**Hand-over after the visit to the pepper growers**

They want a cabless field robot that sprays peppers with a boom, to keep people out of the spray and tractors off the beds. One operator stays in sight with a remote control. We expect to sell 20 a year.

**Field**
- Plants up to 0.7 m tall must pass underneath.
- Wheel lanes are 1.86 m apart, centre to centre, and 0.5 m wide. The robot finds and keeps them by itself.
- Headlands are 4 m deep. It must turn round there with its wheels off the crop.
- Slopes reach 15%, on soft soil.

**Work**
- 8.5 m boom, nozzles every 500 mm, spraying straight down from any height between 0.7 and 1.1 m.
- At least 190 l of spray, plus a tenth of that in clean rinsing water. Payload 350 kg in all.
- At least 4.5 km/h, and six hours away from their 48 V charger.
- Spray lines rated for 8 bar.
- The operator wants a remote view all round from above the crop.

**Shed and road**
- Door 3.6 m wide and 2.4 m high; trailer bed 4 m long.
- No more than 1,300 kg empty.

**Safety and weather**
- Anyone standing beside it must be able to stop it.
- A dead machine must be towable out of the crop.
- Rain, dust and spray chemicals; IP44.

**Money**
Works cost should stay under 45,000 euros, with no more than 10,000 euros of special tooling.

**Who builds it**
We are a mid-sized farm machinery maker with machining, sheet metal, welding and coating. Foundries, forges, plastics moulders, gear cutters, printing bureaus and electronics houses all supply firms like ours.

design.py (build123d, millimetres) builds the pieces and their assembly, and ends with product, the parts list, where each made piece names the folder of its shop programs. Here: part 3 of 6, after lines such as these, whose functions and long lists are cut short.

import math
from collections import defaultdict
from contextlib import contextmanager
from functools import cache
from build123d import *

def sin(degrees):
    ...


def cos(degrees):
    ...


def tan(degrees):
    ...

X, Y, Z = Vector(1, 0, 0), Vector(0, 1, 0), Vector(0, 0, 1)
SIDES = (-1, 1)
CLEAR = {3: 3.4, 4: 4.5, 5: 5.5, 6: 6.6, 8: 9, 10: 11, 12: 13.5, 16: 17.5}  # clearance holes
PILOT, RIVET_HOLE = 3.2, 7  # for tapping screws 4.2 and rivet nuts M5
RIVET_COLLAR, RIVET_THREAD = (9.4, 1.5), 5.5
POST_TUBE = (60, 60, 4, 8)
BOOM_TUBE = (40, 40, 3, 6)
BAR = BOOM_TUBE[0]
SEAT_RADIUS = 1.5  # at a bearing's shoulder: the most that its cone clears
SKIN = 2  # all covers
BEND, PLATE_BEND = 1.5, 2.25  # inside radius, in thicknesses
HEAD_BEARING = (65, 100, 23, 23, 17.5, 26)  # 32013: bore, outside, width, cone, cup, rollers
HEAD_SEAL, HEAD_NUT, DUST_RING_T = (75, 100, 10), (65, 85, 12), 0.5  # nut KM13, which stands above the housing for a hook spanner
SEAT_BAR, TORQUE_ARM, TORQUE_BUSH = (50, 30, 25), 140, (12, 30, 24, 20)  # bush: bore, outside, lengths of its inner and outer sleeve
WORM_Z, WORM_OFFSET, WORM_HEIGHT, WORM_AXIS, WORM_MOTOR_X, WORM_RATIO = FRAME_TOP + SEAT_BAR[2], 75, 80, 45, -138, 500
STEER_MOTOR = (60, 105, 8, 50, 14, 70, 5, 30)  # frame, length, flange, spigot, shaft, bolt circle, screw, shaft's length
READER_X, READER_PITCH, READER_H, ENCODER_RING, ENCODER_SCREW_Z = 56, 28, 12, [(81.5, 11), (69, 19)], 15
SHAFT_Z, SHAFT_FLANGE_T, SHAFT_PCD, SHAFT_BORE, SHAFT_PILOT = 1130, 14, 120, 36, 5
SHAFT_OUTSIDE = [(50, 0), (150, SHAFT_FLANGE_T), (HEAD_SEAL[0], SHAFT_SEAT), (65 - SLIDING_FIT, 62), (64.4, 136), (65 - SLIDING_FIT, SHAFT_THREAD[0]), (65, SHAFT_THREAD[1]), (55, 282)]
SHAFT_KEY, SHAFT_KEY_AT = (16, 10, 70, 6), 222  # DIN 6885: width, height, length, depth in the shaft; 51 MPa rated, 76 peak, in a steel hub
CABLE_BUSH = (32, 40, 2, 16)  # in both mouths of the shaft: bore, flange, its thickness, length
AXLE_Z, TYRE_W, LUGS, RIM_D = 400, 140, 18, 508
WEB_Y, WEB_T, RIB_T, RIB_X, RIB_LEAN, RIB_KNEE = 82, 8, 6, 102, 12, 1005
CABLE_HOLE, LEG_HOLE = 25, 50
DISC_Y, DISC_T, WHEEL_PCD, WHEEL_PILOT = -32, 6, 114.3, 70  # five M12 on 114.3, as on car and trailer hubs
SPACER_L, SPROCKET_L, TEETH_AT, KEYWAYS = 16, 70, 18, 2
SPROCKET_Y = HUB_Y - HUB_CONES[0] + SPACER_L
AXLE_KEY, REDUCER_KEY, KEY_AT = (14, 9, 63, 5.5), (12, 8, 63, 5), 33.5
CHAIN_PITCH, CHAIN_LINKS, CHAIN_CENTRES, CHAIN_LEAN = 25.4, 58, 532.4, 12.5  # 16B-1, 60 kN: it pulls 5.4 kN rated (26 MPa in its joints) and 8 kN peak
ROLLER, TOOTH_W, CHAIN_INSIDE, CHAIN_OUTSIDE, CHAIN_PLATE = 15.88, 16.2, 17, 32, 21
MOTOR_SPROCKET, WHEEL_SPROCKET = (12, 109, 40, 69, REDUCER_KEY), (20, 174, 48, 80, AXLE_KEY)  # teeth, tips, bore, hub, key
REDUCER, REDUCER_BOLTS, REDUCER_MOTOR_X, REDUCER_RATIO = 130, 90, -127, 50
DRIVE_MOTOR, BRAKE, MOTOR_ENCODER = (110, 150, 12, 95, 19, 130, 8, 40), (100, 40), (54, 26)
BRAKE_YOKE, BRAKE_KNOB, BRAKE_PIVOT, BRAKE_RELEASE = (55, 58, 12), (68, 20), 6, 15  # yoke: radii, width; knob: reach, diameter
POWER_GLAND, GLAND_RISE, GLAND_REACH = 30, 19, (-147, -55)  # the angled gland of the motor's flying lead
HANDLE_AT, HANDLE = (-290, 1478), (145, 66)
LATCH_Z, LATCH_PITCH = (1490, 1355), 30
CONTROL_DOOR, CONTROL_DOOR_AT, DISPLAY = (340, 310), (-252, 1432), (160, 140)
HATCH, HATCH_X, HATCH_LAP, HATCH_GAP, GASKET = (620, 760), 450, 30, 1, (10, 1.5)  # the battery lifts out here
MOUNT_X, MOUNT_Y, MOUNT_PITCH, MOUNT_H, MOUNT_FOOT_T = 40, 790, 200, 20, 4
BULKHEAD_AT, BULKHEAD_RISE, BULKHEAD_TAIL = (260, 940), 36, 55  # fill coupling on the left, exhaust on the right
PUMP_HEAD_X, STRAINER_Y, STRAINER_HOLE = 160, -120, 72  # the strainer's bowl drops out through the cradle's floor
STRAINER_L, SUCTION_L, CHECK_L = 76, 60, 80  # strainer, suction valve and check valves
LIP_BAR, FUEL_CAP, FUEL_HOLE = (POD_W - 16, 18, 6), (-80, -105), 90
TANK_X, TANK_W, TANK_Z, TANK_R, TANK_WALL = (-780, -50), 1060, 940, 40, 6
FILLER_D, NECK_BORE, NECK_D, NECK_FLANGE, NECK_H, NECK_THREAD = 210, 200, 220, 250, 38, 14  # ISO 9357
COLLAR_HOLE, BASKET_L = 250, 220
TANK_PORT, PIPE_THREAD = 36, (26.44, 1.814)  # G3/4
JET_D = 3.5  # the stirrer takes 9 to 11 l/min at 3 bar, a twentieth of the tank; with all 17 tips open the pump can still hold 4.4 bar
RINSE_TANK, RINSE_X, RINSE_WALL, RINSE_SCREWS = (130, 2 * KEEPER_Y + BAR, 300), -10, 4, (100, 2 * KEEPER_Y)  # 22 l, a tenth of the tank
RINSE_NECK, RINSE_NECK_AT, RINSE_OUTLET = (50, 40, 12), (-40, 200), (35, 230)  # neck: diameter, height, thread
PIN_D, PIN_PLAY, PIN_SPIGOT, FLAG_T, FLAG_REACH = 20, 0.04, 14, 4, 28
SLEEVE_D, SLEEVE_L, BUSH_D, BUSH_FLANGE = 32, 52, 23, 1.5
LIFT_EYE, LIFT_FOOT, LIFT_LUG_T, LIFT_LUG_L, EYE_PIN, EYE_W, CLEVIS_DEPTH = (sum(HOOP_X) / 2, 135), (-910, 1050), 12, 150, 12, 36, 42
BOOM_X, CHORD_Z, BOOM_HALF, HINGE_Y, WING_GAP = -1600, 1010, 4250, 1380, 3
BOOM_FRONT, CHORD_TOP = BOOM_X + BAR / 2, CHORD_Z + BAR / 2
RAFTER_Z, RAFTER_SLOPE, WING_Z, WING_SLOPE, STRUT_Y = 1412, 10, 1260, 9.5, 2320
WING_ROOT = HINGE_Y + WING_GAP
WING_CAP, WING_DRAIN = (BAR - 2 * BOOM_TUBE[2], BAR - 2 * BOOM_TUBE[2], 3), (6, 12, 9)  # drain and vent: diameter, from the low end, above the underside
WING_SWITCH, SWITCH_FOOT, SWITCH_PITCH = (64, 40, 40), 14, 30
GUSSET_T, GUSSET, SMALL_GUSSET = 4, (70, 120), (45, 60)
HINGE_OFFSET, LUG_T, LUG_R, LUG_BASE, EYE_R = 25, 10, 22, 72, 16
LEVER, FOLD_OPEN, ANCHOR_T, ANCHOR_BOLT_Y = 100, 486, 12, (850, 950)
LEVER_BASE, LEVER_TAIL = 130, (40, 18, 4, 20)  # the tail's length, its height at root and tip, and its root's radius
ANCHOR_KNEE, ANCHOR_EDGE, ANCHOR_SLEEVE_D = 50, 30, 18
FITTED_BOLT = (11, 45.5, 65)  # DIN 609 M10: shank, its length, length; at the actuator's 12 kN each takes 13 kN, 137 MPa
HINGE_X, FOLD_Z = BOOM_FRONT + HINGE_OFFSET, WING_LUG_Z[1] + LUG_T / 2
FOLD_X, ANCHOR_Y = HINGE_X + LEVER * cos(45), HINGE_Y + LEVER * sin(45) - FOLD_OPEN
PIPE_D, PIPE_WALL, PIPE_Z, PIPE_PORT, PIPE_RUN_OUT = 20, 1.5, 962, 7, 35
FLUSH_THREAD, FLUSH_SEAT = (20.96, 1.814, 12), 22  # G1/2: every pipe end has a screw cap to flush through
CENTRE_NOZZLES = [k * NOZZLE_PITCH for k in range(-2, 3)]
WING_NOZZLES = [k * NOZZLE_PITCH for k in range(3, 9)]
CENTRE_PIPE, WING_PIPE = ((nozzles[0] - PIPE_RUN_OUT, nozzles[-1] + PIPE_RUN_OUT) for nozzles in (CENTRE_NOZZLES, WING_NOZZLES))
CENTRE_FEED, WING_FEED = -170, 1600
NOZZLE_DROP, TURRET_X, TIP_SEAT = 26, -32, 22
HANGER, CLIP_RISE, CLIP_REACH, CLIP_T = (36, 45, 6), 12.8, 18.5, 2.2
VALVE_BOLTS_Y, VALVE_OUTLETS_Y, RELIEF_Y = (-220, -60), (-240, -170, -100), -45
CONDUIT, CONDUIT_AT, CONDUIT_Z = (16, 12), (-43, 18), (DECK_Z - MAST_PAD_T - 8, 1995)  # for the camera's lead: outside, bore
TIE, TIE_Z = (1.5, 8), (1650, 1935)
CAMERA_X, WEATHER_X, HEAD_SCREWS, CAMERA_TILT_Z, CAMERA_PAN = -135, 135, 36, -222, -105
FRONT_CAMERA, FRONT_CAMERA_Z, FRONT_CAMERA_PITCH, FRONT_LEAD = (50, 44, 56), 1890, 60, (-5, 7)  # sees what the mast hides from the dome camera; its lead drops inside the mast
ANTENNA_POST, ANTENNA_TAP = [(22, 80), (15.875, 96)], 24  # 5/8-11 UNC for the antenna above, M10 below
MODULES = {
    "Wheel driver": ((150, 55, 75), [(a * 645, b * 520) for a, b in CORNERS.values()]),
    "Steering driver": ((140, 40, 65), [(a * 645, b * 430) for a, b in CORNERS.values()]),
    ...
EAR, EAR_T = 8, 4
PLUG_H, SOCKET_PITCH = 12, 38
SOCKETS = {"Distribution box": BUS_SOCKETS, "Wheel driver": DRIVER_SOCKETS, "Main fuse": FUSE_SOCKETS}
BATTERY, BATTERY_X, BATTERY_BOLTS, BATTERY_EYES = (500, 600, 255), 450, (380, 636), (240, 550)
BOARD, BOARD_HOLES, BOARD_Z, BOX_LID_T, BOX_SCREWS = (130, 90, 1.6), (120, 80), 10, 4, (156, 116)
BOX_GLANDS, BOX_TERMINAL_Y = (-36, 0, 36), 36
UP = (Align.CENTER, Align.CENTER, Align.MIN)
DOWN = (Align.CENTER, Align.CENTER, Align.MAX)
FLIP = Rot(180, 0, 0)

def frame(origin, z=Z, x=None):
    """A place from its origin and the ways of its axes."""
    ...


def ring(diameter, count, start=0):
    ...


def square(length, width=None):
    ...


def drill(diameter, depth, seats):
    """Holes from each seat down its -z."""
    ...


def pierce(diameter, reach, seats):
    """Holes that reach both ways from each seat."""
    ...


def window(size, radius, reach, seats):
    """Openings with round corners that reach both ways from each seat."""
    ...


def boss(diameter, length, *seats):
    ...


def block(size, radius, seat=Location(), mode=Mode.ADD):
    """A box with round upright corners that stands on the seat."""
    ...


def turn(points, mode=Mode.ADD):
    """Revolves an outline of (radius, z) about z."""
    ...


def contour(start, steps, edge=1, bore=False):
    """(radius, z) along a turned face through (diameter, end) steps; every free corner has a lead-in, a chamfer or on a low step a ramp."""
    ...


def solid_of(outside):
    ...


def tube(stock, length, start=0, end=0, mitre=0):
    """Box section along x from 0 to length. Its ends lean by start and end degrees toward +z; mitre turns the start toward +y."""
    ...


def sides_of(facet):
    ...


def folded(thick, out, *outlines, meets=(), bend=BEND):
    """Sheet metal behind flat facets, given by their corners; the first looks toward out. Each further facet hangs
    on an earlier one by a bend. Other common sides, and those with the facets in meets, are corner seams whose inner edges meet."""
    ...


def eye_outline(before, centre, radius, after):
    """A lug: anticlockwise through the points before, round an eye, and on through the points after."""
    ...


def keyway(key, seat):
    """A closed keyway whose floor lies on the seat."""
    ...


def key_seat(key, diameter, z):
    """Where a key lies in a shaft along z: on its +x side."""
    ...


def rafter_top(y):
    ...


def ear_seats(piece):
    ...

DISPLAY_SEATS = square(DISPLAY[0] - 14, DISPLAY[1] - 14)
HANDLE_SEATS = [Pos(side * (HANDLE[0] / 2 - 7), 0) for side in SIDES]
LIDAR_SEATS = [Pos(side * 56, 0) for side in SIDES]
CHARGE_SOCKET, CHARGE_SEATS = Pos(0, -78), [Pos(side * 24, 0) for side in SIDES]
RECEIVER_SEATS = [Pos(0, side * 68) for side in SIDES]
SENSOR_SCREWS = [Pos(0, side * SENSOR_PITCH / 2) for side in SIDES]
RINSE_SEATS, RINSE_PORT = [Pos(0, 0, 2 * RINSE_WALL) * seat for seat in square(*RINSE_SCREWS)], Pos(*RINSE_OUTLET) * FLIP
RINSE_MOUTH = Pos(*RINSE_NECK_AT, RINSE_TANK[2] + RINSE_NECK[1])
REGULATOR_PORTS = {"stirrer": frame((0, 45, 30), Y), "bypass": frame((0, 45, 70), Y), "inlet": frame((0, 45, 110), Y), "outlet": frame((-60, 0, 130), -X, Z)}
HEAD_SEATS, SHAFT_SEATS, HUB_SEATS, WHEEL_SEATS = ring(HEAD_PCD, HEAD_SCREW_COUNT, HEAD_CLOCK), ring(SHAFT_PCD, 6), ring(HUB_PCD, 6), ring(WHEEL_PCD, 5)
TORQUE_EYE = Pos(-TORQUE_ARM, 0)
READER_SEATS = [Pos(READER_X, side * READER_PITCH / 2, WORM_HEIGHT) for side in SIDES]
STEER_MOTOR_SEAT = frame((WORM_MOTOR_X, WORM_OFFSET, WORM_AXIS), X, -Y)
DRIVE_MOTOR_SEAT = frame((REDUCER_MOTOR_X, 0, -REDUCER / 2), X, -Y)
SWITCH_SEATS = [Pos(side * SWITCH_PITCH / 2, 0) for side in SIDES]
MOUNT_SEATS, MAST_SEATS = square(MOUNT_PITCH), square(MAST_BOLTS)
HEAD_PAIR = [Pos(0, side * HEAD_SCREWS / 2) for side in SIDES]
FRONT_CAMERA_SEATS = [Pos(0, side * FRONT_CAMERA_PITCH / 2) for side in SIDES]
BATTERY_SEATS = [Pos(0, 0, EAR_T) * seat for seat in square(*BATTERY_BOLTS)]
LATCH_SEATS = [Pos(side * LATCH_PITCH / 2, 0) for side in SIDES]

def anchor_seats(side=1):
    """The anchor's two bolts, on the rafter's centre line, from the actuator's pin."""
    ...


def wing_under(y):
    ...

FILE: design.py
@cache
def make_wing_strut():
    with BuildPart() as strut:
        add(tube(BOOM_TUBE, wing_under(STRUT_Y) - CHORD_TOP, end=-WING_SLOPE))
    return strut.part


WING_TOP_L = (wing_under(WING_ROOT) - CHORD_TOP) / sin(WING_SLOPE) + BAR / 2 * tan(WING_SLOPE)
SCARF_L = (BAR - BOOM_TUBE[2]) / tan(WING_SLOPE)


@cache
def make_wing_top():
    """Ends where its underside reaches the chord, and drains there through both sides."""
    drain, back, up = WING_DRAIN
    with BuildPart() as top:
        add(tube(BOOM_TUBE, WING_TOP_L, -WING_SLOPE))
        pierce(drain, BAR, [frame((WING_TOP_L - back, 0, up - BAR / 2), Y)])
    return top.part


@cache
def make_wing_cap():
    """Welded all round inside the top tube's high mouth."""
    with BuildPart() as cap:
        block(WING_CAP, BOOM_TUBE[3] - BOOM_TUBE[2])
    return cap.part


@cache
def make_wing_scarf():
    """A solid wedge that shuts the top tube and runs it out onto the chord."""
    with BuildPart() as scarf:
        block((BAR, BAR, SCARF_L), BOOM_TUBE[3], frame((0, 0, 0), X))
        split(bisect_by=Plane(Pos(0, 0, -BAR / 2) * Rot(0, -WING_SLOPE, 0)))
    return scarf.part


def gusset(size, slope=0):
    """x along the chord, which runs away from the post by slope; y along the post."""
    with BuildPart() as plate:
        with BuildSketch():
            Polygon((0, 8), (8, -8 * tan(slope)), (size[0], -size[0] * tan(slope)), (size[0], 6 - size[0] * tan(slope)), (6, size[1]), (0, size[1]), align=None)
        extrude(amount=GUSSET_T)
    return plate.part


@cache
def make_foot_gusset():
    with BuildPart() as plate:
        add(gusset(GUSSET))
        window((36, 14), 14, GUSSET_T, [Pos(22, 40) * Rot(0, 0, 90)])  # for tying the hoses
    return plate.part


@cache
def make_post_gusset():
    return gusset(SMALL_GUSSET)


@cache
def make_rafter_gusset():
    return gusset(SMALL_GUSSET, RAFTER_SLOPE)


@cache
def make_wing_gusset():
    return gusset(SMALL_GUSSET, -WING_SLOPE)


def lug_outline():
    """Round the hinge's pin, with its base on x = -HINGE_OFFSET toward +y."""
    return eye_outline([(-HINGE_OFFSET + 8, LUG_BASE), (-HINGE_OFFSET, LUG_BASE), (-HINGE_OFFSET, WING_GAP)], (0, 0), LUG_R, [(LUG_R - 4, 30)])


@cache
def make_fixed_lug():
    with BuildPart() as lug:
        extrude(lug_outline(), amount=LUG_T, dir=Z)
        pierce(PIN_D, LUG_T, [Location()])
        pierce(5, LUG_T, [Pos(0, FLAG_REACH)])
    return lug.part


@cache
def make_wing_lug():
    with BuildPart() as lug:
        extrude(lug_outline(), amount=LUG_T, dir=Z)
        pierce(BUSH_D, LUG_T, [Location()])
    return lug.part


@cache
def make_wing_lever():
    """Its base runs out in a tapered tail, so that the weld ends on the top tube's corner, where the wall is stiff."""
    eye = Rot(0, 0, 45) * Pos(LEVER, 0)
    length, root, tip, blend = LEVER_TAIL
    tail = [(root - HINGE_OFFSET, LEVER_BASE - length), (tip - HINGE_OFFSET, LEVER_BASE), (-HINGE_OFFSET, LEVER_BASE)]
    with BuildPart() as lever:
        extrude(lug_outline(), amount=LUG_T, dir=Z)
        extrude(eye_outline([(-HINGE_OFFSET, LUG_BASE), (0, 0), (LUG_R * cos(45), -LUG_R * sin(45))], tuple(eye.position)[:2], EYE_R, tail), amount=LUG_T, dir=Z)
        fillet(lever.edges().filter_by(Axis.Z).sort_by_distance(tail[0])[0], blend)
        pierce(BUSH_D, LUG_T, [Location()])
        pierce(EYE_PIN + 0.1, LUG_T, [eye])
    return lever.part


@cache
def make_fold_anchor():
    """The left one. Its back lies on the rafter at x = 0, and it slants from there to the actuator's pin at z = 0, so that the pull stays in the plate's plane."""
    inner, outer = ANCHOR_BOLT_Y[0] - ANCHOR_Y - ANCHOR_EDGE, ANCHOR_BOLT_Y[1] - ANCHOR_Y + ANCHOR_EDGE + 10
    reach, low = FOLD_X - BOOM_FRONT, -ANCHOR_T / 2
    heel, tip, waist = ANCHOR_KNEE - low, reach + EYE_R + 2, inner + ANCHOR_KNEE - low
    back = [(0, inner, ANCHOR_KNEE), (0, outer, ANCHOR_KNEE)] + [(0, y, rafter_top(ANCHOR_Y + y) - FOLD_Z) for y in (outer, inner)]
    slant = [(0, inner, ANCHOR_KNEE), (0, outer, ANCHOR_KNEE), (heel, outer, low), (heel, waist, low)]
    tab = [(heel, waist, low), (heel, outer, low), (tip, outer, low), (tip, -outer, low)]
    with BuildPart() as anchor:
        add(folded(ANCHOR_T, -X, back, slant, tab, bend=PLATE_BEND))
        pierce(FITTED_BOLT[0], ANCHOR_T, anchor_seats())
        pierce(EYE_PIN + 0.1, ANCHOR_T, [Pos(reach, 0)])
    return anchor.part


@cache
def make_fold_anchor_right():
    with BuildPart() as anchor:
        mirror(make_fold_anchor(), Plane.XZ)
    return anchor.part


@cache
def make_pipe_hanger():
    """x across it, y up from the pipe's axis."""
    with BuildPart() as tab:
        block(HANGER, 2, Pos(0, CHORD_Z - BAR / 2 - PIPE_Z - HANGER[1] / 2))
        pierce(6, HANGER[2], [Pos(0, CLIP_REACH)])
    return tab.part


def spray_pipe(start, end, ports):
    """Along x, with a port underneath for each nozzle and for the feed."""
    with BuildPart() as pipe:
        with BuildSketch(Plane.YZ.offset(start)):
            Circle(PIPE_D / 2)
            Circle(PIPE_D / 2 - PIPE_WALL, mode=Mode.SUBTRACT)
        extrude(amount=end - start)
        drill(PIPE_PORT, PIPE_D, [Pos(x, 0) for x in ports])
    return pipe.part


@cache
def make_centre_pipe():
    return spray_pipe(*CENTRE_PIPE, CENTRE_NOZZLES + [CENTRE_FEED])


@cache
def make_wing_pipe():
    return spray_pipe(*WING_PIPE, WING_NOZZLES + [WING_FEED])


@cache
def make_spray_board():
    with BuildPart() as board:
        Box(*BOARD, align=UP)
        pierce(3.2, BOARD[2], square(*BOARD_HOLES))
    return board.part


# ---------------------------------------------------------------- standard parts

SCREW_HEADS = {  # across, high
    "ISO4017": {8: (13, 5.3), 10: (16, 6.4), 12: (18, 7.5), 16: (24, 10)},
    "ISO4762": {3: (5.5, 3), 4: (7, 4), 5: (8.5, 5), 6: (10, 6), 8: (13, 8), 10: (16, 10)},
    "ISO7380": {4: (7.6, 2.2), 5: (9.5, 2.75), 6: (10.5, 3.3), 8: (14, 4.4)},
    "TAPPING": {4.2: (8, 3.5)},
}
LOCK_NUTS = {6: (10, 5.2, 7), 8: (13, 6.8, 9.2), 10: (16, 8.4, 11.4), 12: (18, 10.8, 14.4)}  # ISO 7040: across flats, hexagon, height


def hexagon(across, height, seat=Location(), mode=Mode.ADD):
    with BuildSketch(Plane(seat)) as flats:
        RegularPolygon(across / 2, 6, major_radius=False)
    extrude(flats.sketch, amount=height, mode=mode)


def spindle(start, steps, seat=Location(), play=0, mode=Mode.ADD):
    """Cylinders in a row along the seat's z; with play, the room that they turn in."""
    for (diameter, end), begin in zip(steps, [start] + [end for _, end in steps]):
        with Locations(seat * Pos(0, 0, (begin + end) / 2)):
            Cylinder(diameter / 2 + play, abs(end - begin) + 2 * play, mode=mode)


def room(start, steps, seat=Location()):
    spindle(start, steps, seat, 0.05, Mode.SUBTRACT)


def keyed_bore(diameter, width, depth, length, seat):
    """A bore down from the seat, with a keyway so deep on its +x side."""
    drill(diameter, length, [seat])
    with Locations(seat):
        Box(diameter / 2 + depth, width, length, align=(Align.MIN, Align.CENTER, Align.MAX), mode=Mode.SUBTRACT)


@cache
def make_screw(standard, d, length):
    across, high = SCREW_HEADS[standard][d]
    tip = 0.8 * d * (standard == "TAPPING")
    with BuildPart() as screw:
        turn([(0, -length), (d / 4 if tip else d / 2, -length), *[(d / 2, tip - length)] * bool(tip), (d / 2, 0), (0, 0)])
        if standard == "ISO4017":
            hexagon(across, high)
        else:
            crown = across / 2 if standard == "ISO4762" else across / 3.6
            turn([(0, 0), (across / 2, 0), (across / 2, high / 4), (crown, high), (0, high)])
            hexagon(0.6 * d, -0.55 * high, Pos(0, 0, high), Mode.SUBTRACT)
    return screw.part


@cache
def make_fitted_bolt():
    shank, fitted, length = FITTED_BOLT
    with BuildPart() as bolt:
        spindle(-length, [(10, -fitted), (shank, 0)])
        hexagon(*SCREW_HEADS["ISO4017"][10])
    return bolt.part


@cache
def make_set_screw(d, length):
    with BuildPart() as screw:
        Cylinder(d / 2, length, align=DOWN)
        hexagon(d / 2, -d / 2, mode=Mode.SUBTRACT)
    return screw.part


@cache
def make_nut(d):
    across, flats, high = LOCK_NUTS[d]
    with BuildPart() as nut:
        hexagon(across, flats)
        boss(0.92 * across, high, Location())
        pierce(d, high, [Location()])
    return nut.part


@cache
def make_washer(bore, outside, thick):
    with BuildPart() as washer:
        boss(outside, thick, Location())
        pierce(bore, thick, [Location()])
    return washer.part


@cache
def make_rivet_nut(grip, head=0):
    """As set, with the sheet's face at z = 0; a reduced head is drawn flush"""
    neck = grip + RIVET_COLLAR[1]
    with BuildPart() as nut:
        spindle(-neck - RIVET_THREAD, [(RIVET_HOLE, -neck), (RIVET_COLLAR[0], -grip), (RIVET_HOLE, 0)] + [(10, head)] * bool(head))
        pierce(5, neck + RIVET_THREAD, [Location()])
        drill(5.6, neck + head, [Pos(0, 0, head)])
    return nut.part


@cache
def make_slotted_nut(size):
    thread, outside, thick = size
    with BuildPart() as nut:
        turn(contour(0, [(outside, thick)], 1.5) + [(thread / 2, thick), (thread / 2, 0)])
        with Locations(*ring(outside, 4)):
            Box(4, 5, thick, align=UP, mode=Mode.SUBTRACT)
    return nut.part


@cache
def make_key(key):
    with BuildPart() as bar:
        with BuildSketch():
            SlotOverall(key[2], key[0])
        extrude(amount=key[1])
    return bar.part


def raceway(size, z):
    """The radius of a taper roller bearing's outer track."""
    return (size[0] + 3 * size[1]) / 8 - 3.3 + z * tan(15)


@cache
def make_bearing_cup(size):
    with BuildPart() as cup:
        turn([(raceway(size, 0), 0), (size[1] / 2 - 1, 0), (size[1] / 2, 1), (size[1] / 2, size[4]), (raceway(size, size[4]), size[4])])
    return cup.part


@cache
def make_bearing_cone(size):
    bore, outside, width, cone, _, rollers = size
    roller, middle = 0.22 * (outside - bore), width - 0.55 * cone
    pitch = raceway(size, middle) - (roller / 2 + 0.05) / cos(15)
    with BuildPart() as inner:
        turn([(bore / 2, width - cone), (pitch - 0.4 * roller - 2, width - cone), (pitch - 0.4 * roller + 2, width - 3), (pitch, width - 3), (pitch, width), (bore / 2 + SEAT_RADIUS, width), (bore / 2, width - SEAT_RADIUS)])
        with Locations(*[Pos(0, 0, middle) * seat * Rot(0, 15, 0) for seat in ring(2 * pitch, rollers)]):
            Cylinder(roller / 2, 0.66 * cone)
    return inner.part


@cache
def make_seal(size):
    shaft, bore, width = size[0] / 2, size[1] / 2, size[2]
    with BuildPart() as seal:
        turn([(shaft + 2, 0), (bore - 0.7, 0), (bore, 1), (bore, width), (bore - 2.5, width), (bore - 2.5, 2.5), (shaft + 3, 2.5), (shaft + 3.5, width - 0.5), (shaft + 2, width - 0.5), (shaft, 0.72 * width), (shaft + 2, 2.5)])
    return seal.part


@cache
def make_dust_ring():
    """Clamped on the cone's back at z = 0; its rim runs on the cup."""
    bore, rim, drop = HEAD_BEARING[0] / 2 + 0.05, HEAD_BEARING[1] / 2 - 1, HEAD_BEARING[2] - HEAD_BEARING[4] - 0.05
    with BuildPart() as disc:
        turn([(bore, 0), (rim - DUST_RING_T, 0), (rim - DUST_RING_T, -drop), (rim, -drop), (rim, DUST_RING_T), (bore, DUST_RING_T)])
    return disc.part


@cache
def make_torque_bush():
    bore, outside, inner, outer = TORQUE_BUSH
    with BuildPart() as bush:
        spindle(0, [(bore + 6, (inner - outer) / 2), (outside, (inner + outer) / 2), (bore + 6, inner)])
        pierce(bore + 0.2, inner, [Location()])
    return bush.part


@cache
def make_cable_bush():
    bore, flange, thick, length = CABLE_BUSH
    with BuildPart() as bush:
        turn(contour(thick - length, [(SHAFT_BORE, 0), (flange, thick)], 0.5) + contour(thick - length, [(bore, thick)], 1, True)[::-1])
    return bush.part


@cache
def make_bush(length):
    """The flange's underside is z = 0."""
    with BuildPart() as bush:
        spindle(BUSH_FLANGE - length, [(BUSH_D, 0), (30, BUSH_FLANGE)])
        pierce(PIN_D + 0.02, length, [Location()])
    return bush.part


@cache
def make_clevis_pin():
    with BuildPart() as shank:
        spindle(-EYE_W - 5, [(EYE_PIN - 0.05, -EYE_W - 1.45), (10, -EYE_W - 0.2), (EYE_PIN - 0.05, 0), (18, 3)])
    return shank.part


@cache
def make_e_clip():
    with BuildPart() as clip:
        boss(20, 1.2, Location())
        pierce(10, 1.2, [Location()])
        Box(10, 8.4, 1.2, align=(Align.MIN, Align.CENTER, Align.MIN), mode=Mode.SUBTRACT)
    return clip.part


@cache
def make_eye_bolt():
    with BuildPart() as bolt:
        spindle(-27, [(16, 0), (35, 12)])
        with Locations(frame((0, 0, 31), X)):
            Torus(24.5, 6.5)
    return bolt.part


@cache
def make_tube_plug():
    """Its ribs are drawn as they lie pressed in the tube"""
    inside = BAR - 2 * BOOM_TUBE[2]
    with BuildPart() as plug:
        block((BAR, BAR, 5), BOOM_TUBE[3])
        fillet(plug.edges().group_by(Axis.Z)[-1], 2)
        block((inside, inside, -13), BOOM_TUBE[3] - BOOM_TUBE[2])
    return plug.part

@cache
def make_gland(size):
    thread, across, high, bore, shank = size
    with BuildPart() as gland:
        hexagon(across, high / 4)
        spindle(-shank, [(thread, high / 4), (across - 1, 0.8 * high), (bore + 6, high)])
        pierce(bore, high, [Location()])
    return gland.part


@cache
def make_pod_plug():
    with BuildPart() as plug:
        spindle(-SKIN - 3, [(FUEL_HOLE + 3, -SKIN), (FUEL_HOLE, 0), (FUEL_HOLE + 8, 2)])
    return plug.part


@cache
def make_hatch_gasket(lid):
    """Drawn at its free thickness; the heads of the rivet nuts stop the hatch at two thirds of it."""
    inside = [size - 2 * HATCH_LAP for size in lid]
    with BuildPart() as gasket:
        block((inside[0] + 2 * GASKET[0], inside[1] + 2 * GASKET[0], GASKET[1]), 20 + GASKET[0])
        window(inside, 20, GASKET[1], [Location()])
    return gasket.part


@cache
def make_grommet(wall, hole=CABLE_HOLE):
    """Its outer lip lies on z = 0."""
    with BuildPart() as grommet:
        spindle(-wall - 2, [(hole + 3, -wall), (hole, 0), (hole + 7, 3)])
        pierce(hole - 4, wall + 3, [Location()])
    return grommet.part


@cache
def make_rubber_mount():
    with BuildPart() as mount:
        spindle(-20, [(8, 0), (30, MOUNT_H)])
        drill(8, 9, [Pos(0, 0, MOUNT_H)])
    return mount.part


@cache
def make_p_clip():
    with BuildPart() as clip:
        with Locations(frame((0, 0, CLIP_RISE), Y)):
            Cylinder(CLIP_RISE, 15)
        block((26, 15, CLIP_T), 2, Pos(13, 0))
        pierce(PIPE_D, 15, [frame((0, 0, CLIP_RISE), Y)])
        pierce(6.4, 3, [Pos(CLIP_REACH, 0)])
    return clip.part


# ---------------------------------------------------------------- drives, as bought

def rotor_steps(motor):
    size, length, flange, _, shaft, *_ = motor
    return [(shaft, 14 - length), (size / 2, -flange - 10), (shaft, 0)]


def motor_seats(motor):
    return ring(motor[5], 4, 45)


@cache
def make_stator(motor):
    """The flange's face is z = 0; the power lead leaves on the +x side."""
    size, length, flange, spigot, shaft, _, screw, _ = motor
    with BuildPart() as stator:
        block((size, size, -flange), size / 12)
        with BuildSketch():
            RegularPolygon(size / 2, 8, major_radius=False, rotation=22.5)
        extrude(amount=-length)
        boss(spigot, 3, Location())
        if motor == DRIVE_MOTOR:
            boss(24, GLAND_RISE, frame((size / 2, 0, GLAND_REACH[0] + POWER_GLAND / 2), X))
            spindle(GLAND_REACH[0], [(POWER_GLAND, GLAND_REACH[1])], Pos(size / 2 + GLAND_RISE, 0))
        else:
            boss(24, 14, frame((size / 2, 0, 47.5 - length), X))
        room(-length, rotor_steps(motor) + [(shaft, 3)])
        drill(CLEAR[screw], flange, motor_seats(motor))
    return stator.part


@cache
def make_rotor(motor):
    shaft, reach = motor[4], motor[7]
    with BuildPart() as rotor:
        spindle(1 - motor[1], rotor_steps(motor) + [(shaft, reach)])
        with Locations((shaft / 2, 0, reach - 11)):
            Box(4, 5, 18)
    return rotor.part


@cache
def make_brake():
    with BuildPart() as brake:
        turn(contour(0, [BRAKE], 2) + [(DRIVE_MOTOR[4] / 2 + 1, BRAKE[1]), (DRIVE_MOTOR[4] / 2 + 1, 0)])
        drill(BRAKE_PIVOT + 0.1, 7, [frame((0, side * BRAKE[0] / 2, BRAKE[1] / 2), Y * side) for side in SIDES])
    return brake.part


@cache
def make_brake_lever():
    """Rocks about y and latches with the brake open, for towing; its knob hangs toward -x, where a hand finds it under the shroud's hem."""
    (inner, outer, width), (reach, knob) = BRAKE_YOKE, BRAKE_KNOB
    with BuildPart() as lever:
        Cylinder(outer, width)
        Cylinder(inner, width, mode=Mode.SUBTRACT)
        split(bisect_by=Plane.YZ.offset(BRAKE_PIVOT), keep=Keep.BOTTOM)
        boss(BRAKE_PIVOT, inner + 7 - BRAKE[0] / 2, *[frame((0, side * (BRAKE[0] / 2 - 6), 0), Y * side) for side in SIDES])
        boss(8, reach - inner - 1, frame((-inner - 1, 0, 0), -X))
        with Locations((-reach - 1, 0, 0)):
            Sphere(knob / 2)
    return lever.part


@cache
def make_motor_encoder():
    with BuildPart() as encoder:
        turn(solid_of(contour(0, [MOTOR_ENCODER], 2)))
        boss(12, 10, frame((MOTOR_ENCODER[0] / 2 - 2, 0, MOTOR_ENCODER[1] / 2), X))
    return encoder.part


def input_steps(motor, shank, reach):
    """A gearbox's input from its motor flange: the coupling, then the shank to the teeth."""
    return [(motor[4] + 16, motor[7] + 6), (shank, reach)]


def lock_seat(motor):
    """The set screw that fixes a gearbox's input on the motor's keyed shaft."""
    return frame((0, -motor[4] / 2 - 6, motor[7] - 10), -Y)


def gearbox_input(motor, shank, reach):
    with BuildPart() as coupling:
        spindle(5, input_steps(motor, shank, reach))
        keyed_bore(motor[4], 5, 2.3, motor[7] + 1, Pos(0, 0, motor[7] + 1))
        pierce(5, 10, [lock_seat(motor)])
    return coupling.part


def motor_flange(motor, seat, shank, reach):
    """Recess, tapped holes and the input's room in a gearbox's motor flange."""
    room(0, input_steps(motor, shank, reach), seat)
    room(0, [(motor[3], 3.2)], seat)
    drill(8, 45, [seat * lock_seat(motor) * Pos(0, 0, 40)])
    drill(motor[6], 16, [seat * hole * Rot(180, 0, 0) for hole in motor_seats(motor)])


REDUCER_GEAR = [(48, -90), (90, -40), (48, SPROCKET_Y - WEB_Y)]
REDUCER_INPUT = (DRIVE_MOTOR, 24, -REDUCER_MOTOR_X - 45.5)
WORM_WHEEL = [(75, WORM_AXIS - 10), (119, WORM_AXIS + 10), (75, WORM_HEIGHT)]
WORM_INPUT = (STEER_MOTOR, 30, 30 - WORM_MOTOR_X)
WORM_TAIL, WORM_HEXAGON = [(16, 52 - WORM_MOTOR_X)], (13, 14)  # the worm's free end: a spanner steers a dead robot


@cache
def make_reducer_case():
    """The face that lies on the web is z = 0."""
    with BuildPart() as case:
        block((REDUCER, REDUCER, -REDUCER), 10)
        boss(90, -REDUCER_MOTOR_X - REDUCER / 2, DRIVE_MOTOR_SEAT)
        block((DRIVE_MOTOR[0], DRIVE_MOTOR[0], 18), 9, DRIVE_MOTOR_SEAT)
        room(-115, REDUCER_GEAR)
        motor_flange(DRIVE_MOTOR, DRIVE_MOTOR_SEAT, *REDUCER_INPUT[1:])
        drill(CLEAR[10], REDUCER, square(REDUCER_BOLTS))
    return case.part


@cache
def make_reducer_input():
    return gearbox_input(*REDUCER_INPUT)


@cache
def make_reducer_output():
    shoulder = REDUCER_GEAR[-1][1]
    end = shoulder + SPROCKET_L - 1
    with BuildPart() as shaft:
        spindle(-115, REDUCER_GEAR + [(MOTOR_SPROCKET[2], end)])
        for half_turn in ring(0, KEYWAYS):
            keyway(REDUCER_KEY, half_turn * key_seat(REDUCER_KEY, MOTOR_SPROCKET[2], shoulder + KEY_AT))
        drill(16, 36, [Pos(0, 0, end)])
    return shaft.part


@cache
def make_worm_case():
    """It rides on the steering shaft, whose shoulder is z = 0; only the rubber bush of its torque arm ties it to the weldment."""
    _, eye, inner, outer = TORQUE_BUSH
    with BuildPart() as case:
        spindle(0, [(130, WORM_HEIGHT)])
        extrude(Pos(0, 0, (inner - outer) / 2) * eye_outline([(-45, 36)], (-TORQUE_ARM, 0), eye / 2 + 8, [(-45, -36)]), amount=outer, dir=Z)
        block((STEER_MOTOR[0], STEER_MOTOR[0], 68), 5, STEER_MOTOR_SEAT)
        boss(56, 50 - WORM_MOTOR_X, STEER_MOTOR_SEAT)
        room(0, WORM_WHEEL)
        motor_flange(STEER_MOTOR, STEER_MOTOR_SEAT, *WORM_INPUT[1:])
        room(WORM_INPUT[2], WORM_TAIL, STEER_MOTOR_SEAT)
        pierce(eye, inner, [TORQUE_EYE])
        drill(3, 10, READER_SEATS)
    return case.part


@cache
def make_worm_input():
    with BuildPart() as worm:
        add(gearbox_input(*WORM_INPUT))
        spindle(WORM_INPUT[2], WORM_TAIL)
        hexagon(*WORM_HEXAGON, Pos(0, 0, WORM_TAIL[0][1]))
    return worm.part


@cache
def make_worm_output():
    with BuildPart() as wheel:
        spindle(0, WORM_WHEEL)
        keyed_bore(SHAFT_OUTSIDE[-1][0] + 0.04, SHAFT_KEY[0], SHAFT_KEY[1] - SHAFT_KEY[3] + 0.3, WORM_HEIGHT, Pos(0, 0, WORM_HEIGHT))
    return wheel.part


@cache
def make_encoder_ring():
    with BuildPart() as wheel:
        spindle(0, ENCODER_RING)
        pierce(SHAFT_OUTSIDE[-1][0] + 0.04, ENCODER_RING[-1][1], [Location()])
        drill(4, 10, [frame((0, ENCODER_RING[-1][0] / 2, ENCODER_SCREW_Z), Y)])
    return wheel.part


@cache
def make_encoder_reader():
    with BuildPart() as reader:
        block((20, READER_PITCH + 10, READER_H), 2, Pos(ENCODER_RING[0][0] / 2 + 10.5, 0, WORM_HEIGHT))
        pierce(CLEAR[3], READER_H, READER_SEATS)
    return reader.part


def pitch_radius(teeth):
    return CHAIN_PITCH / 2 / sin(180 / teeth)


@cache
def make_sprocket(size):
    """A gap and a keyway lie toward +x."""
    teeth, tips, bore, hub, key = size
    with BuildPart() as sprocket:
        with BuildSketch(Plane.XY.offset(TEETH_AT)):
            Circle(tips / 2)
            with PolarLocations(pitch_radius(teeth), teeth):
                Circle(ROLLER / 2 + 0.1, mode=Mode.SUBTRACT)
                Polygon((-3.4, -7.2), (10.5, -14.5), (10.5, 14.5), (-3.4, 7.2), align=None, mode=Mode.SUBTRACT)
        extrude(amount=TOOTH_W)
        boss(hub, SPROCKET_L, Location())
        for seat in ring(0, KEYWAYS):
            keyed_bore(bore, key[0], key[1] - key[3] + 0.3, SPROCKET_L, Pos(0, 0, SPROCKET_L) * seat)
    return sprocket.part


def chain_pins():
    """Round the motor's sprocket at the origin and the wheel's on +x; also the angle of one pin on each sprocket."""
    small, large = MOTOR_SPROCKET[0], WHEEL_SPROCKET[0]
    r1, r2 = pitch_radius(small), pitch_radius(large)
    lean = math.degrees(math.asin((r1 - r2) / CHAIN_CENTRES))
    run, wrap = CHAIN_CENTRES * cos(lean) / CHAIN_PITCH, large * (0.5 - lean / 180)
    top, pins = Vector(sin(lean), cos(lean)), []
    for k in range(CHAIN_LINKS):
        if k < run:
            pins.append(top * r1 + Vector(cos(lean), -sin(lean)) * k * CHAIN_PITCH)
        elif k < run + wrap:
            pins.append(Vector(CHAIN_CENTRES, 0) + (top * r2).rotate(Axis.Z, (run - k) * 360 / large))
        elif k < 2 * run + wrap:
            pins.append(Vector(CHAIN_CENTRES + r2 * sin(lean), -r2 * cos(lean)) - Vector(cos(lean), sin(lean)) * (k - run - wrap) * CHAIN_PITCH)
        else:
            pins.append((top * r1).rotate(Axis.Z, (CHAIN_LINKS - k) * 360 / small))
    return pins, 90 - lean, 90 - lean + run * 360 / large


@cache
def make_chain():
    pins = chain_pins()[0]
    with BuildPart() as chain:
        with BuildSketch() as plates:
            with Locations(*pins):
                Circle(CHAIN_PLATE / 2)
            with Locations(*[frame((p + q) / 2, Z, q - p) for p, q in sides_of(pins)]):
                Rectangle(CHAIN_PITCH, 0.8 * CHAIN_PLATE)
        for side in SIDES:
            extrude(Pos(0, 0, side * CHAIN_INSIDE / 2) * plates.sketch, amount=(CHAIN_OUTSIDE - CHAIN_INSIDE) / 2, dir=Z * side)
        with Locations(*pins):
            Cylinder(ROLLER / 2, CHAIN_INSIDE)
    return chain.part


@cache
def make_rim():
    """z is the leg's y."""
    seat, half = RIM_D / 2, 48
    with BuildPart() as rim:
        turn([(seat + 14, -half - 4), (seat + 14, -half), (seat, -half), (seat, half), (seat + 14, half), (seat + 14, half + 4), (seat - 4, half + 4), (seat - 4, 0), (seat - 30, 0),
              (110, DISC_Y), (WHEEL_PILOT / 2, DISC_Y), (WHEEL_PILOT / 2, DISC_Y - DISC_T), (112, DISC_Y - DISC_T), (seat - 28, -DISC_T), (seat - 4, -DISC_T), (seat - 4, -half - 4)])
        pierce(CLEAR[12], 2 * DISC_T, [Pos(0, 0, DISC_Y) * seat for seat in WHEEL_SEATS])
        pierce(60, half, ring(330, 5, 36))
    return rim.part


@cache
def make_tyre():
    seat, half, bead, crown = RIM_D / 2, TYRE_W / 2, 48, AXLE_Z - 24

    def section(wall):
        side = [(seat - wall, bead - wall), (seat + 16, bead - wall), (seat + 40, half - 8 - wall), (seat + 70, half - 2 - wall), (crown - 18 - wall, half - 8 - wall), (crown - 5 - wall, half - 28 - wall / 2), (crown - wall, 14)]
        return side + [(r, -z) for r, z in reversed(side)]

    def lug(side, angle):
        with BuildPart() as bar:
            turn([(r, side * z) for r, z in ((crown - 10, -6), (crown - 40, half - 10), (crown - 30, half), (AXLE_Z - 16, half), (AXLE_Z - 4, half - 26), (AXLE_Z, 16), (AXLE_Z, -6))])
            with Locations(Rot(0, 0, angle) * Pos(crown, 0, side * half / 2) * Rot(-45 * side, 0, 0)):
                Box(120, 24, 180, mode=Mode.INTERSECT)
        return bar.part
    lugs = [lug(side, 360 * (k + side / 4) / LUGS) for side in SIDES for k in range(LUGS)]
    with BuildPart() as tyre:
        turn(section(0))
        add(lugs)
        turn(section(12), Mode.SUBTRACT)
    return tyre.part


def clevis(tab, way):
    """Round a pin along y at the origin, open toward -way."""
    with BuildSketch(Plane.XZ) as cheek:
        Circle(EYE_R - 2)
        with Locations((way * (CLEVIS_DEPTH + 6) / 2, 0)):
            Rectangle(CLEVIS_DEPTH + 6, 2 * EYE_R - 4)
    extrude(cheek.sketch, amount=EYE_W / 2, both=True)
    Box(2 * CLEVIS_DEPTH, tab + 0.6, 2 * EYE_R, mode=Mode.SUBTRACT)
    pierce(EYE_PIN, EYE_W, [frame((0, 0, 0), Y)])


@cache
def make_barrel(size):
    """From its pin along +x, with the motor on +z."""
    drawn_in, outside, rod, motor, motor_length, tab, _ = size
    axis, beside = frame((CLEVIS_DEPTH, 0, 0), X, Z), (outside + motor) / 2 + 2
    with BuildPart() as barrel:
        clevis(tab, 1)
        block((beside + (outside + motor) / 2 + 4, motor + 4, 45), outside / 2 - 2, axis * Pos((beside + (motor - outside) / 2) / 2, 0))
        boss(outside, drawn_in - 2 * CLEVIS_DEPTH - 10, axis)
        boss(motor, motor_length + 45, axis * Pos(beside, 0))
        room(14, [(rod, drawn_in)], axis)
    return barrel.part


@cache
def make_rod(size):
    """From its pin along -x."""
    with BuildPart() as rod:
        clevis(size[6], -1)
        boss(size[2], size[0] - 2 * CLEVIS_DEPTH - 18, frame((-CLEVIS_DEPTH, 0, 0), -X))
    return rod.part


# ---------------------------------------------------------------- electrics and fittings, as bought

def eared(size, seats, hole):
    """A box on a base plate that reaches its screws."""
    reach = [max(abs(seat.position.X) for seat in seats) + EAR, max(abs(seat.position.Y) for seat in seats) + EAR]
    block(size, 5)
    block((2 * reach[0], 2 * reach[1], EAR_T), 3)
    pierce(hole, EAR_T + 1, seats)


@cache
def make_module(piece):
    size = MODULES[piece][0]
    with BuildPart() as module:
        eared(size, ear_seats(piece), CLEAR[5])
        if piece in SOCKETS:
            for x, y, diameter in SOCKETS[piece].values():
                boss(diameter, PLUG_H, Pos(x, y, size[2]))
        else:
            block((size[0] - 24, 18, PLUG_H), 2, Pos(0, 0, size[2]))  # keyed plugs
    return module.part


@cache
def make_main_switch():
    """Its handle faces the right side door, and is drawn as one with the case"""
    width = MODULES["Main switch"][0][1]
    with BuildPart() as switch:
        add(make_module("Main switch"))
        boss(44, 8, frame((0, -width / 2, 52), -Y))
        block((52, 12, 28), 4, frame((0, -width / 2, 52), -Y, X))
    return switch.part


@cache
def make_regulating_valve():
    with BuildPart() as valve:
        add(make_module("Regulating valve"))
        boss(19, 35, *[REGULATOR_PORTS[tail] for tail in ("inlet", "bypass", "stirrer")])
        spindle(-20, [(44, 0)], REGULATOR_PORTS["outlet"])
        drill(PIPE_THREAD[0], 18, [REGULATOR_PORTS["outlet"]])
    return valve.part


@cache
def make_battery():
    with BuildPart() as battery:
        eared(BATTERY, BATTERY_SEATS, CLEAR[8])
        boss(24, 14, *[Pos(-BATTERY[0] / 2 + 50, side * 220, BATTERY[2]) for side in SIDES])
        with Locations(*[Pos(0, 0, BATTERY[2] + 14) * seat * frame((0, 0, 0), Y) for seat in square(*BATTERY_EYES)]):
            Torus(16, 4)
    return battery.part


@cache
def make_controller_box():
    size = MODULES["Controller box"][0]
    with BuildPart() as box:
        eared(size, ear_seats("Controller box"), CLEAR[5])
        block((size[0] - 26, size[1] - 8, size[2]), 3, Pos(0, 0, EAR_T), Mode.SUBTRACT)
        boss(7, BOARD_Z, *square(*BOARD_HOLES))
        drill(3, 8, [Pos(0, 0, BOARD_Z) * seat for seat in square(*BOARD_HOLES)])
        drill(4, 14, [Pos(0, 0, size[2]) * seat for seat in square(*BOX_SCREWS)])
        pierce(12, 8, [frame((x, side * size[1] / 2, 24), Y) for x in BOX_GLANDS for side in SIDES])
    return box.part


@cache
def make_controller_lid():
    with BuildPart() as lid:
        block((*MODULES["Controller box"][0][:2], BOX_LID_T), 5)
        pierce(CLEAR[4], BOX_LID_T, square(*BOX_SCREWS))
    return lid.part


def skid():
    block((MOUNT_PITCH + 30, MOUNT_PITCH + 30, MOUNT_FOOT_T), 10)
    pierce(CLEAR[8], MOUNT_FOOT_T, MOUNT_SEATS)


@cache
def make_generator():
    """Recoil starter toward -x, alternator toward +x."""
    with BuildPart() as generator:
        skid()
        block((150, 170, 210), 20, Pos(-10, 0, MOUNT_FOOT_T))
        spindle(-175, [(110, -160), (170, -130), (230, -70), (170, 200)], frame((0, 0, 150), X))
        block((250, 220, 90), 30, Pos(-20, -30, 290))
        block((120, 120, 85), 15, Pos(-10, 0, 210))
        boss(80, 150, frame((0, 90, 245), X))
        boss(FUEL_HOLE + 20, 76, Pos(*FUEL_CAP, 380))
        drill(FUEL_HOLE + 16, 50, [Pos(*FUEL_CAP, 456)])  # a spill cup round the filler
        spindle(370, [(36, 422), (45, 440)], Pos(*FUEL_CAP))
    return generator.part


PUMP_PORTS = [frame((PUMP_HEAD_X, -62, 130), -Y, -Z), frame((PUMP_HEAD_X, 0, 192), Z, -X)]
SUCTION_SEAT, RINSE_TAIL = PUMP_PORTS[0] * Pos(0, 0, 20 + STRAINER_L), frame((0, 0, SUCTION_L / 2), Y)


@cache
def make_pump():
    with BuildPart() as pump:
        skid()
        block((150, 110, 70), 10, Pos(0, 0, MOUNT_FOOT_T))
        spindle(-195, [(140, -95), (100, -60), (125, 130), (110, 150)], frame((0, 0, 130), -X))
        boss(44, 20, *PUMP_PORTS)
        drill(PIPE_THREAD[0], 18, [port * Pos(0, 0, 20) for port in PUMP_PORTS])
    return pump.part


def inline_fitting(body, length, bowl, tail=True):
    """Screws into a G3/4 port at z = 0 and ends in a hose tail, or in another such port; its bowl or head stands toward +x."""
    with BuildPart() as fitting:
        spindle(-14, [(PIPE_THREAD[0], 0), (body, length)] + [(19, length + 30)] * tail)
        boss(*bowl, frame((0, 0, length / 2), X))
        pierce(14, 2 * length, [Location()])
        if not tail:
            drill(PIPE_THREAD[0], 16, [Pos(0, 0, length)])
    return fitting.part


@cache
def make_strainer():
    return inline_fitting(50, STRAINER_L, (60, 110), tail=False)


@cache
def make_suction_valve():
    """An L-port ball: the pump draws from the tank (straight on), from the rinse tank (the tail toward +y) or from neither; its lever stands toward -x."""
    with BuildPart() as valve:
        add(inline_fitting(48, SUCTION_L, (30, 28)))
        boss(19, 54, RINSE_TAIL)
        drill(14, 54, [RINSE_TAIL * FLIP])
        boss(22, 36, frame((-8, 0, SUCTION_L / 2), -X))
        block((80, 16, 8), 4, frame((-44, 0, SUCTION_L / 2 + 28), -X, Z))
    return valve.part


@cache
def make_check_valve():
    """Lets liquid into the tank and none out; its poppet isn't drawn"""
    with BuildPart() as valve:
        spindle(-14, [(PIPE_THREAD[0], 0), (42, CHECK_L - 30), (19, CHECK_L)])
        pierce(14, CHECK_L, [Location()])
    return valve.part


@cache
def make_flow_meter():
    return inline_fitting(44, 80, (34, 70))


@cache
def make_tank_valve():
    """An angle valve: its hose tail stands toward +x, its lever toward +y."""
    tail = frame((0, 0, 30), X)
    with BuildPart() as valve:
        spindle(-14, [(PIPE_THREAD[0], 0), (48, 48)])
        boss(19, 54, tail)
        boss(22, 55, frame((0, 0, 30), Y))
        drill(19, 50, [Pos(0, 0, 36)])
        drill(14, 54, [tail * FLIP])
    return valve.part


@cache
def make_hose_tail(hose=19):
    with BuildPart() as tail:
        spindle(-14, [(PIPE_THREAD[0], 0), (36, 14), (hose, 44)])
        pierce(hose - 5, 44, [Location()])
    return tail.part


@cache
def make_jet_stirrer():
    """Stands up through the floor and blows along it toward +y; its hose tail stands toward +x."""
    tail = frame((0, 0, 30), X)
    with BuildPart() as jet:
        spindle(-30, [(22, -14), (PIPE_THREAD[0], 0), (36, 44)])
        boss(19, 54, tail)
        drill(12, 62, [Pos(0, 0, 36)])
        drill(12, 54, [tail * FLIP])
        drill(JET_D, 12, [frame((0, 0, -22), -Y)])
    return jet.part


@cache
def make_level_sensor():
    with BuildPart() as sensor:
        spindle(-14, [(PIPE_THREAD[0], 0), (36, 12), (26, 48)])
    return sensor.part


@cache
def make_tank_boss():
    with BuildPart() as fitting:
        spindle(-TANK_WALL, [(TANK_PORT, 0), (54, 8)])
        pierce(PIPE_THREAD[0], 10, [Location()])
    return fitting.part


@cache
def make_lid_ring():
    with BuildPart() as neck:
        spindle(-TANK_WALL, [(FILLER_D - 1, 0), (NECK_FLANGE, 4), (NECK_D, NECK_H)])
        pierce(NECK_BORE, NECK_H, [Location()])
        drill(NECK_BORE + 10, 3, [Pos(0, 0, NECK_H)])
    return neck.part


@cache
def make_filler_basket():
    """Hangs by its rim between neck and lid; its mesh panels are drawn open"""
    with BuildPart() as basket:
        spindle(NECK_H - BASKET_L, [(NECK_BORE - 4, NECK_H - 3), (NECK_BORE + 9.6, NECK_H)])
        drill(NECK_BORE - 8, BASKET_L - 2, [Pos(0, 0, NECK_H)])
        window((BASKET_L - 60, 70), 6, NECK_BORE, [seat * frame((0, 0, NECK_H - BASKET_L / 2 - 15), X, Z) for seat in ring(0, 3)])
    return basket.part


@cache
def make_filler_collar():
    """Sits in the deck, whose face is z = 0, and hugs the neck: spills and rain run off outside."""
    with BuildPart() as collar:
        spindle(-SKIN - 2, [(COLLAR_HOLE + 3, -SKIN), (COLLAR_HOLE, 0), (COLLAR_HOLE + 16, 3)])
        drill(COLLAR_HOLE - 8, SKIN + 2, [Location()])
        pierce(NECK_D - 1, 3, [Location()])
    return collar.part


@cache
def make_tank_pad(size):
    """Drawn at its free thickness."""
    with BuildPart() as pad:
        block(size, 2)
    return pad.part


@cache
def make_rinse_tank():
    """Stands across the keepers; its screws sit in pockets at the corners."""
    (length, width, height), (neck, rise, _), wall = RINSE_TANK, RINSE_NECK, RINSE_WALL
    with BuildPart() as tank:
        block(RINSE_TANK, 12)
        for seat in RINSE_SEATS:
            block((length - RINSE_SCREWS[0] + 2, BAR + 2, height), 1, seat, Mode.SUBTRACT)
        block((length - 2 * wall, width - 2 * (BAR + wall + 1), height - 2 * wall), 8, Pos(0, 0, wall), Mode.SUBTRACT)
        boss(neck, rise, Pos(*RINSE_NECK_AT, height))
        boss(44, 16, Pos(*RINSE_OUTLET))
        drill(neck - 2 * wall, rise + wall, [RINSE_MOUTH])
        drill(PIPE_THREAD[0], 16, [RINSE_PORT])
        drill(CLEAR[5], 2 * wall, RINSE_SEATS)
    return tank.part


@cache
def make_rinse_cap():
    """Its wing is reached through the deck, under a blind grommet."""
    neck, _, thread_length = RINSE_NECK
    with BuildPart() as cap:
        turn(solid_of(contour(-thread_length, [(neck + 8, 4)])))
        drill(neck, thread_length, [Location()])
        block((neck, 8, 16), 3, Pos(0, 0, 4))
    return cap.part


@cache
def make_bulkhead_fitting(steps):
    """Stands on its stud with its hose tail toward -y and its mouth toward +y."""
    axis = frame((0, 0, BULKHEAD_RISE), Y)
    with BuildPart() as fitting:
        spindle(-22, [(12, 0), (30, BULKHEAD_RISE)])
        spindle(-BULKHEAD_TAIL, steps, axis)
        pierce(steps[0][0] - 4, 2 * BULKHEAD_TAIL, [axis])
    return fitting.part


@cache
def make_tank_lid():
    with BuildPart() as lid:
        turn(solid_of(contour(NECK_H - NECK_THREAD, [(NECK_D + 16, NECK_H + 4)], 3)))
        drill(NECK_D, NECK_THREAD, [Pos(0, 0, NECK_H)])
        block((NECK_BORE, 14, 8), 4, Pos(0, 0, NECK_H + 4))
    return lid.part


@cache
def make_valve_block():
    """Its back lies on the top bar at x = 0."""
    first, last = VALVE_OUTLETS_Y[0] - 50, VALVE_OUTLETS_Y[-1] + 80
    with BuildPart() as valves:
        block((18, VALVE_BOLTS_Y[1] - VALVE_BOLTS_Y[0] + 40, 105), 3, Pos(-9, sum(VALVE_BOLTS_Y) / 2, -90))
        spindle(first - 30, [(19, first), (70, last), (24, last + 18)], frame((-50, 0, -110), Y))
        for y in VALVE_OUTLETS_Y:
            block((74, 60, 68), 8, Pos(-52, y, -90))
            block((10, 26, 8), 3, frame((-89, y, -62), -X, Y))  # hand lever
        boss(13, 55, *[frame((-50, y, -110), -Z) for y in VALVE_OUTLETS_Y])
        boss(19, 65, frame((-50, RELIEF_Y, -110), -Z))
        drill(8, 15, [frame((0, y, 0), X) for y in VALVE_BOLTS_Y])
    return valves.part


@cache
def make_relief_knob():
    with BuildPart() as knob:
        turn(solid_of(contour(0, [(44, 20), (72, 62)], 4)))
        pierce(24, 20, [Location()])
    return knob.part


TIP_SEATS = [Pos(TURRET_X, 0, -NOZZLE_DROP) * Rot(angle, 0, 0) * Pos(0, 0, TIP_SEAT) for angle in (180, 60, -60)]


def saddle(reach):
    """Hinged round the pipe, which lies along y; the liquid leaves along -x."""
    with Locations(frame((0, 0, 0), Y)):
        Cylinder(15, 26)
    spindle(0, [(20, -NOZZLE_DROP - 11)])
    pierce(PIPE_D, 14, [frame((0, 0, 0), Y)])
    drill(PIPE_PORT - 1, NOZZLE_DROP + 3, [Location()])
    drill(PIPE_PORT - 1, reach, [frame((0, 0, -NOZZLE_DROP), X)])


@cache
def make_nozzle_body():
    """A drip stop ahead, and behind a turret of three tips whose lowest sprays."""
    with BuildPart() as body:
        spindle(TURRET_X - 13, [(34, TURRET_X + 13), (22, 20), (32, 40)], frame((0, 0, -NOZZLE_DROP), X))
        for seat in TIP_SEATS:
            spindle(-TIP_SEAT, [(20, 0), (16, 8)], seat)
        boss(24, 13, TIP_SEATS[0])
        saddle(-TURRET_X)
        pierce(4, TIP_SEAT, TIP_SEATS[:1])
    return body.part


@cache
def make_spare_tip():
    with BuildPart() as cap:
        turn(solid_of(contour(0, [(24, 13)], 2)))
        pierce(16, 8, [Location()])
    return cap.part


@cache
def make_feed_saddle():
    with BuildPart() as body:
        boss(13, 45, frame((0, 0, -NOZZLE_DROP), -X))
        saddle(45)
    return body.part


@cache
def make_pipe_end():
    """Pressed on the pipe, which ends at z = 0."""
    with BuildPart() as end:
        spindle(-16, [(24, 2), (FLUSH_THREAD[0], FLUSH_SEAT)])
        hexagon(24, 6, Pos(0, 0, 2))
        drill(PIPE_D, 16, [Location()])
        pierce(PIPE_D - 2 * PIPE_WALL, FLUSH_SEAT, [Location()])
    return end.part


@cache
def make_pipe_cap():
    """Its gasket lies at z = 0."""
    with BuildPart() as cap:
        turn(solid_of(contour(-FLUSH_THREAD[2], [(28, 5)])))
        drill(FLUSH_THREAD[0], FLUSH_THREAD[2], [Location()])
        block((26, 5, 8), 2, Pos(0, 0, 5))
    return cap.part


CAMERA_NECK = [(130, -132), (140, -124)]


@cache
def make_camera_bell():
    """Hangs from z = 0."""
    with BuildPart() as bell:
        with BuildSketch(Plane.XZ):
            with BuildLine():
                Polyline((82.5, -150), (82.5, -172), (0, -172), (0, 0), (28, 0), (28, -48))
                Spline((28, -48), (62, -84), (82.5, -150), tangents=((0.6, -0.8), (0, -1)))
            make_face()
        revolve(axis=Axis.Z)
        room(-175, CAMERA_NECK)
        drill(5, 10, HEAD_PAIR)
    return bell.part


@cache
def make_camera_turret():
    centre = Pos(0, 0, CAMERA_TILT_Z)
    with BuildPart() as turret:
        spindle(CAMERA_TILT_Z, [(162, -172.5)])
        with Locations(centre):
            Sphere(81)
        split(bisect_by=Plane.XY.offset(-172.5), keep=Keep.BOTTOM)
        spindle(-175, CAMERA_NECK)
        with Locations(centre * frame((0, 0, 0), Y)):
            Cylinder(80.5, 90.2, mode=Mode.SUBTRACT)
        with Locations(centre * Pos(0, 0, 36)):
            Box(170, 90.2, 130, align=DOWN, mode=Mode.SUBTRACT)
        room(-55, [(20, 55)], centre * frame((0, 0, 0), Y))
    return turret.part


@cache
def make_camera_ball():
    """It looks along +x."""
    with BuildPart() as ball:
        Sphere(80)
        Box(146, 90, 170, mode=Mode.INTERSECT)
        spindle(-55, [(20, 55)], frame((0, 0, 0), Y))
        drill(54, 4, [frame((73, 0, 0), X)])
    return ball.part


@cache
def make_camera_lens():
    with BuildPart() as lens:
        boss(54, 3, Location())
    return lens.part


@cache
def make_front_camera():
    """Its lead leaves through its back, into the mast."""
    with BuildPart() as camera:
        eared(FRONT_CAMERA, FRONT_CAMERA_SEATS, CLEAR[5])
        boss(34, FRONT_CAMERA[2] + 6, Location())
    return camera.part


@cache
def make_weather_sensor():
    with BuildPart() as sensor:
        block((76, 60, -22), 8)
        spindle(-22, [(36, -27), (58, -31), (36, -35), (58, -39)])
        drill(5, 10, HEAD_PAIR)
    return sensor.part


@cache
def make_antenna():
    with BuildPart() as antenna:
        with BuildSketch(Plane.XZ):
            with BuildLine():
                Polyline((0, 58), (0, 0), (17, 0), (22, 12), (72, 34), (75, 40))
                TangentArc((0, 58), (75, 40), tangent=(1, 0))
            make_face()
        revolve(axis=Axis.Z)
        drill(ANTENNA_POST[-1][0], 20, [Pos(0, 0, 20)])
        boss(12, 20, Pos(0, -40, 4))
    return antenna.part


@cache
def make_work_lamp():
    """It shines along +x."""
    with BuildPart() as lamp:
        spindle(-13, [(8, 0), (30, 6), (18, 36)])
        block((110, 76, 50), 8, frame((-20, 0, 72), X, Y))
        with Locations(*[(-20, y, 72) for y in range(-45, 46, 15)]):
            Box(36, 4, 70)
    return lamp.part


@cache
def make_lamp_lens():
    with BuildPart() as lens:
        block((100, 66, 3), 5)
    return lens.part


@cache
def make_receiver():
    with BuildPart() as receiver:
        eared((90, 120, 55), RECEIVER_SEATS, CLEAR[4])
    return receiver.part


@cache
def make_lidar():
    with BuildPart() as lidar:
        eared((96, 64, 40), LIDAR_SEATS, CLEAR[4])
        boss(56, 62, Location())
    return lidar.part


@cache
def make_conduit():
    """Its corrugations and its slit aren't drawn"""
    length = CONDUIT_Z[1] - CONDUIT_Z[0]
    with BuildPart() as conduit:
        boss(CONDUIT[0], length, Location())
        pierce(CONDUIT[1], length, [Location()])
    return conduit.part


@cache
def make_conduit_tie():
    """A strap round the mast, with a saddle that holds the conduit clear of the foot's weld."""
    (width, depth, _, radius), (thick, height) = POST_TUBE, TIE
    with BuildPart() as tie:
        block((width + 2 * thick, depth + 2 * thick, height), radius + thick)
        block((8, 8, height), 1, Pos(-width / 2 - 3, CONDUIT_AT[1]))
        boss(CONDUIT[0] + 2 * thick, height, Pos(*CONDUIT_AT))
        window((width, depth), radius, height, [Location()])
        pierce(CONDUIT[0], height, [Pos(*CONDUIT_AT)])
    return tie.part


@cache
def make_wing_switch():
    """Stands on its shelf, with its length along x."""
    with BuildPart() as switch:
        block(WING_SWITCH, 3)
        pierce(CLEAR[5], WING_SWITCH[2], SWITCH_SEATS)
        drill(10, WING_SWITCH[2] - SWITCH_FOOT, [Pos(0, 0, WING_SWITCH[2]) * seat for seat in SWITCH_SEATS])
    return switch.part


@cache
def make_crop_sensor():
    """Stands behind its strap and looks down along it."""
    with BuildPart() as sensor:
        block((84, 84, -50), 10)
        spindle(-42, [(36, -66)], frame((0, 0, -25), Y))
        drill(4, 10, SENSOR_SCREWS)
    return sensor.part


def flush_unit(size, seats, depth):
    """A bezel on the panel with a body behind it."""
    block((*size, 3), 6)
    block((size[0] - 29, size[1] - (29 if len(seats) > 2 else 15), -depth), 6)
    pierce(CLEAR[4], 3, seats)


@cache
def make_display():
    with BuildPart() as display:
        flush_unit(DISPLAY, DISPLAY_SEATS, 35)
        block((DISPLAY[0] - 36, DISPLAY[1] - 46, -1), 2, Pos(0, 0, 3), Mode.SUBTRACT)
    return display.part


@cache
def make_handle():
    with BuildPart() as handle:
        flush_unit(HANDLE, HANDLE_SEATS, 18)
        block((HANDLE[0] - 33, HANDLE[1] - 19, -19), 4, Pos(0, 0, 3), Mode.SUBTRACT)
    return handle.part


@cache
def make_charge_socket():
    with BuildPart() as socket:
        block((60, 36, 3), 8)
        spindle(-32, [(30, 14)])
        pierce(CLEAR[4], 3, CHARGE_SEATS)
    return socket.part


@cache
def make_seam_hinge():
    """It joins two panels that are both screwed down, so its leaves are one solid"""
    with BuildPart() as hinge:
        block((LATCH_PITCH + 14, 26, 2), 3)
        spindle(-13, [(7, 13)], frame((0, 0, 3.6), Y))
        pierce(CLEAR[4], 2, LATCH_SEATS)
    return hinge.part
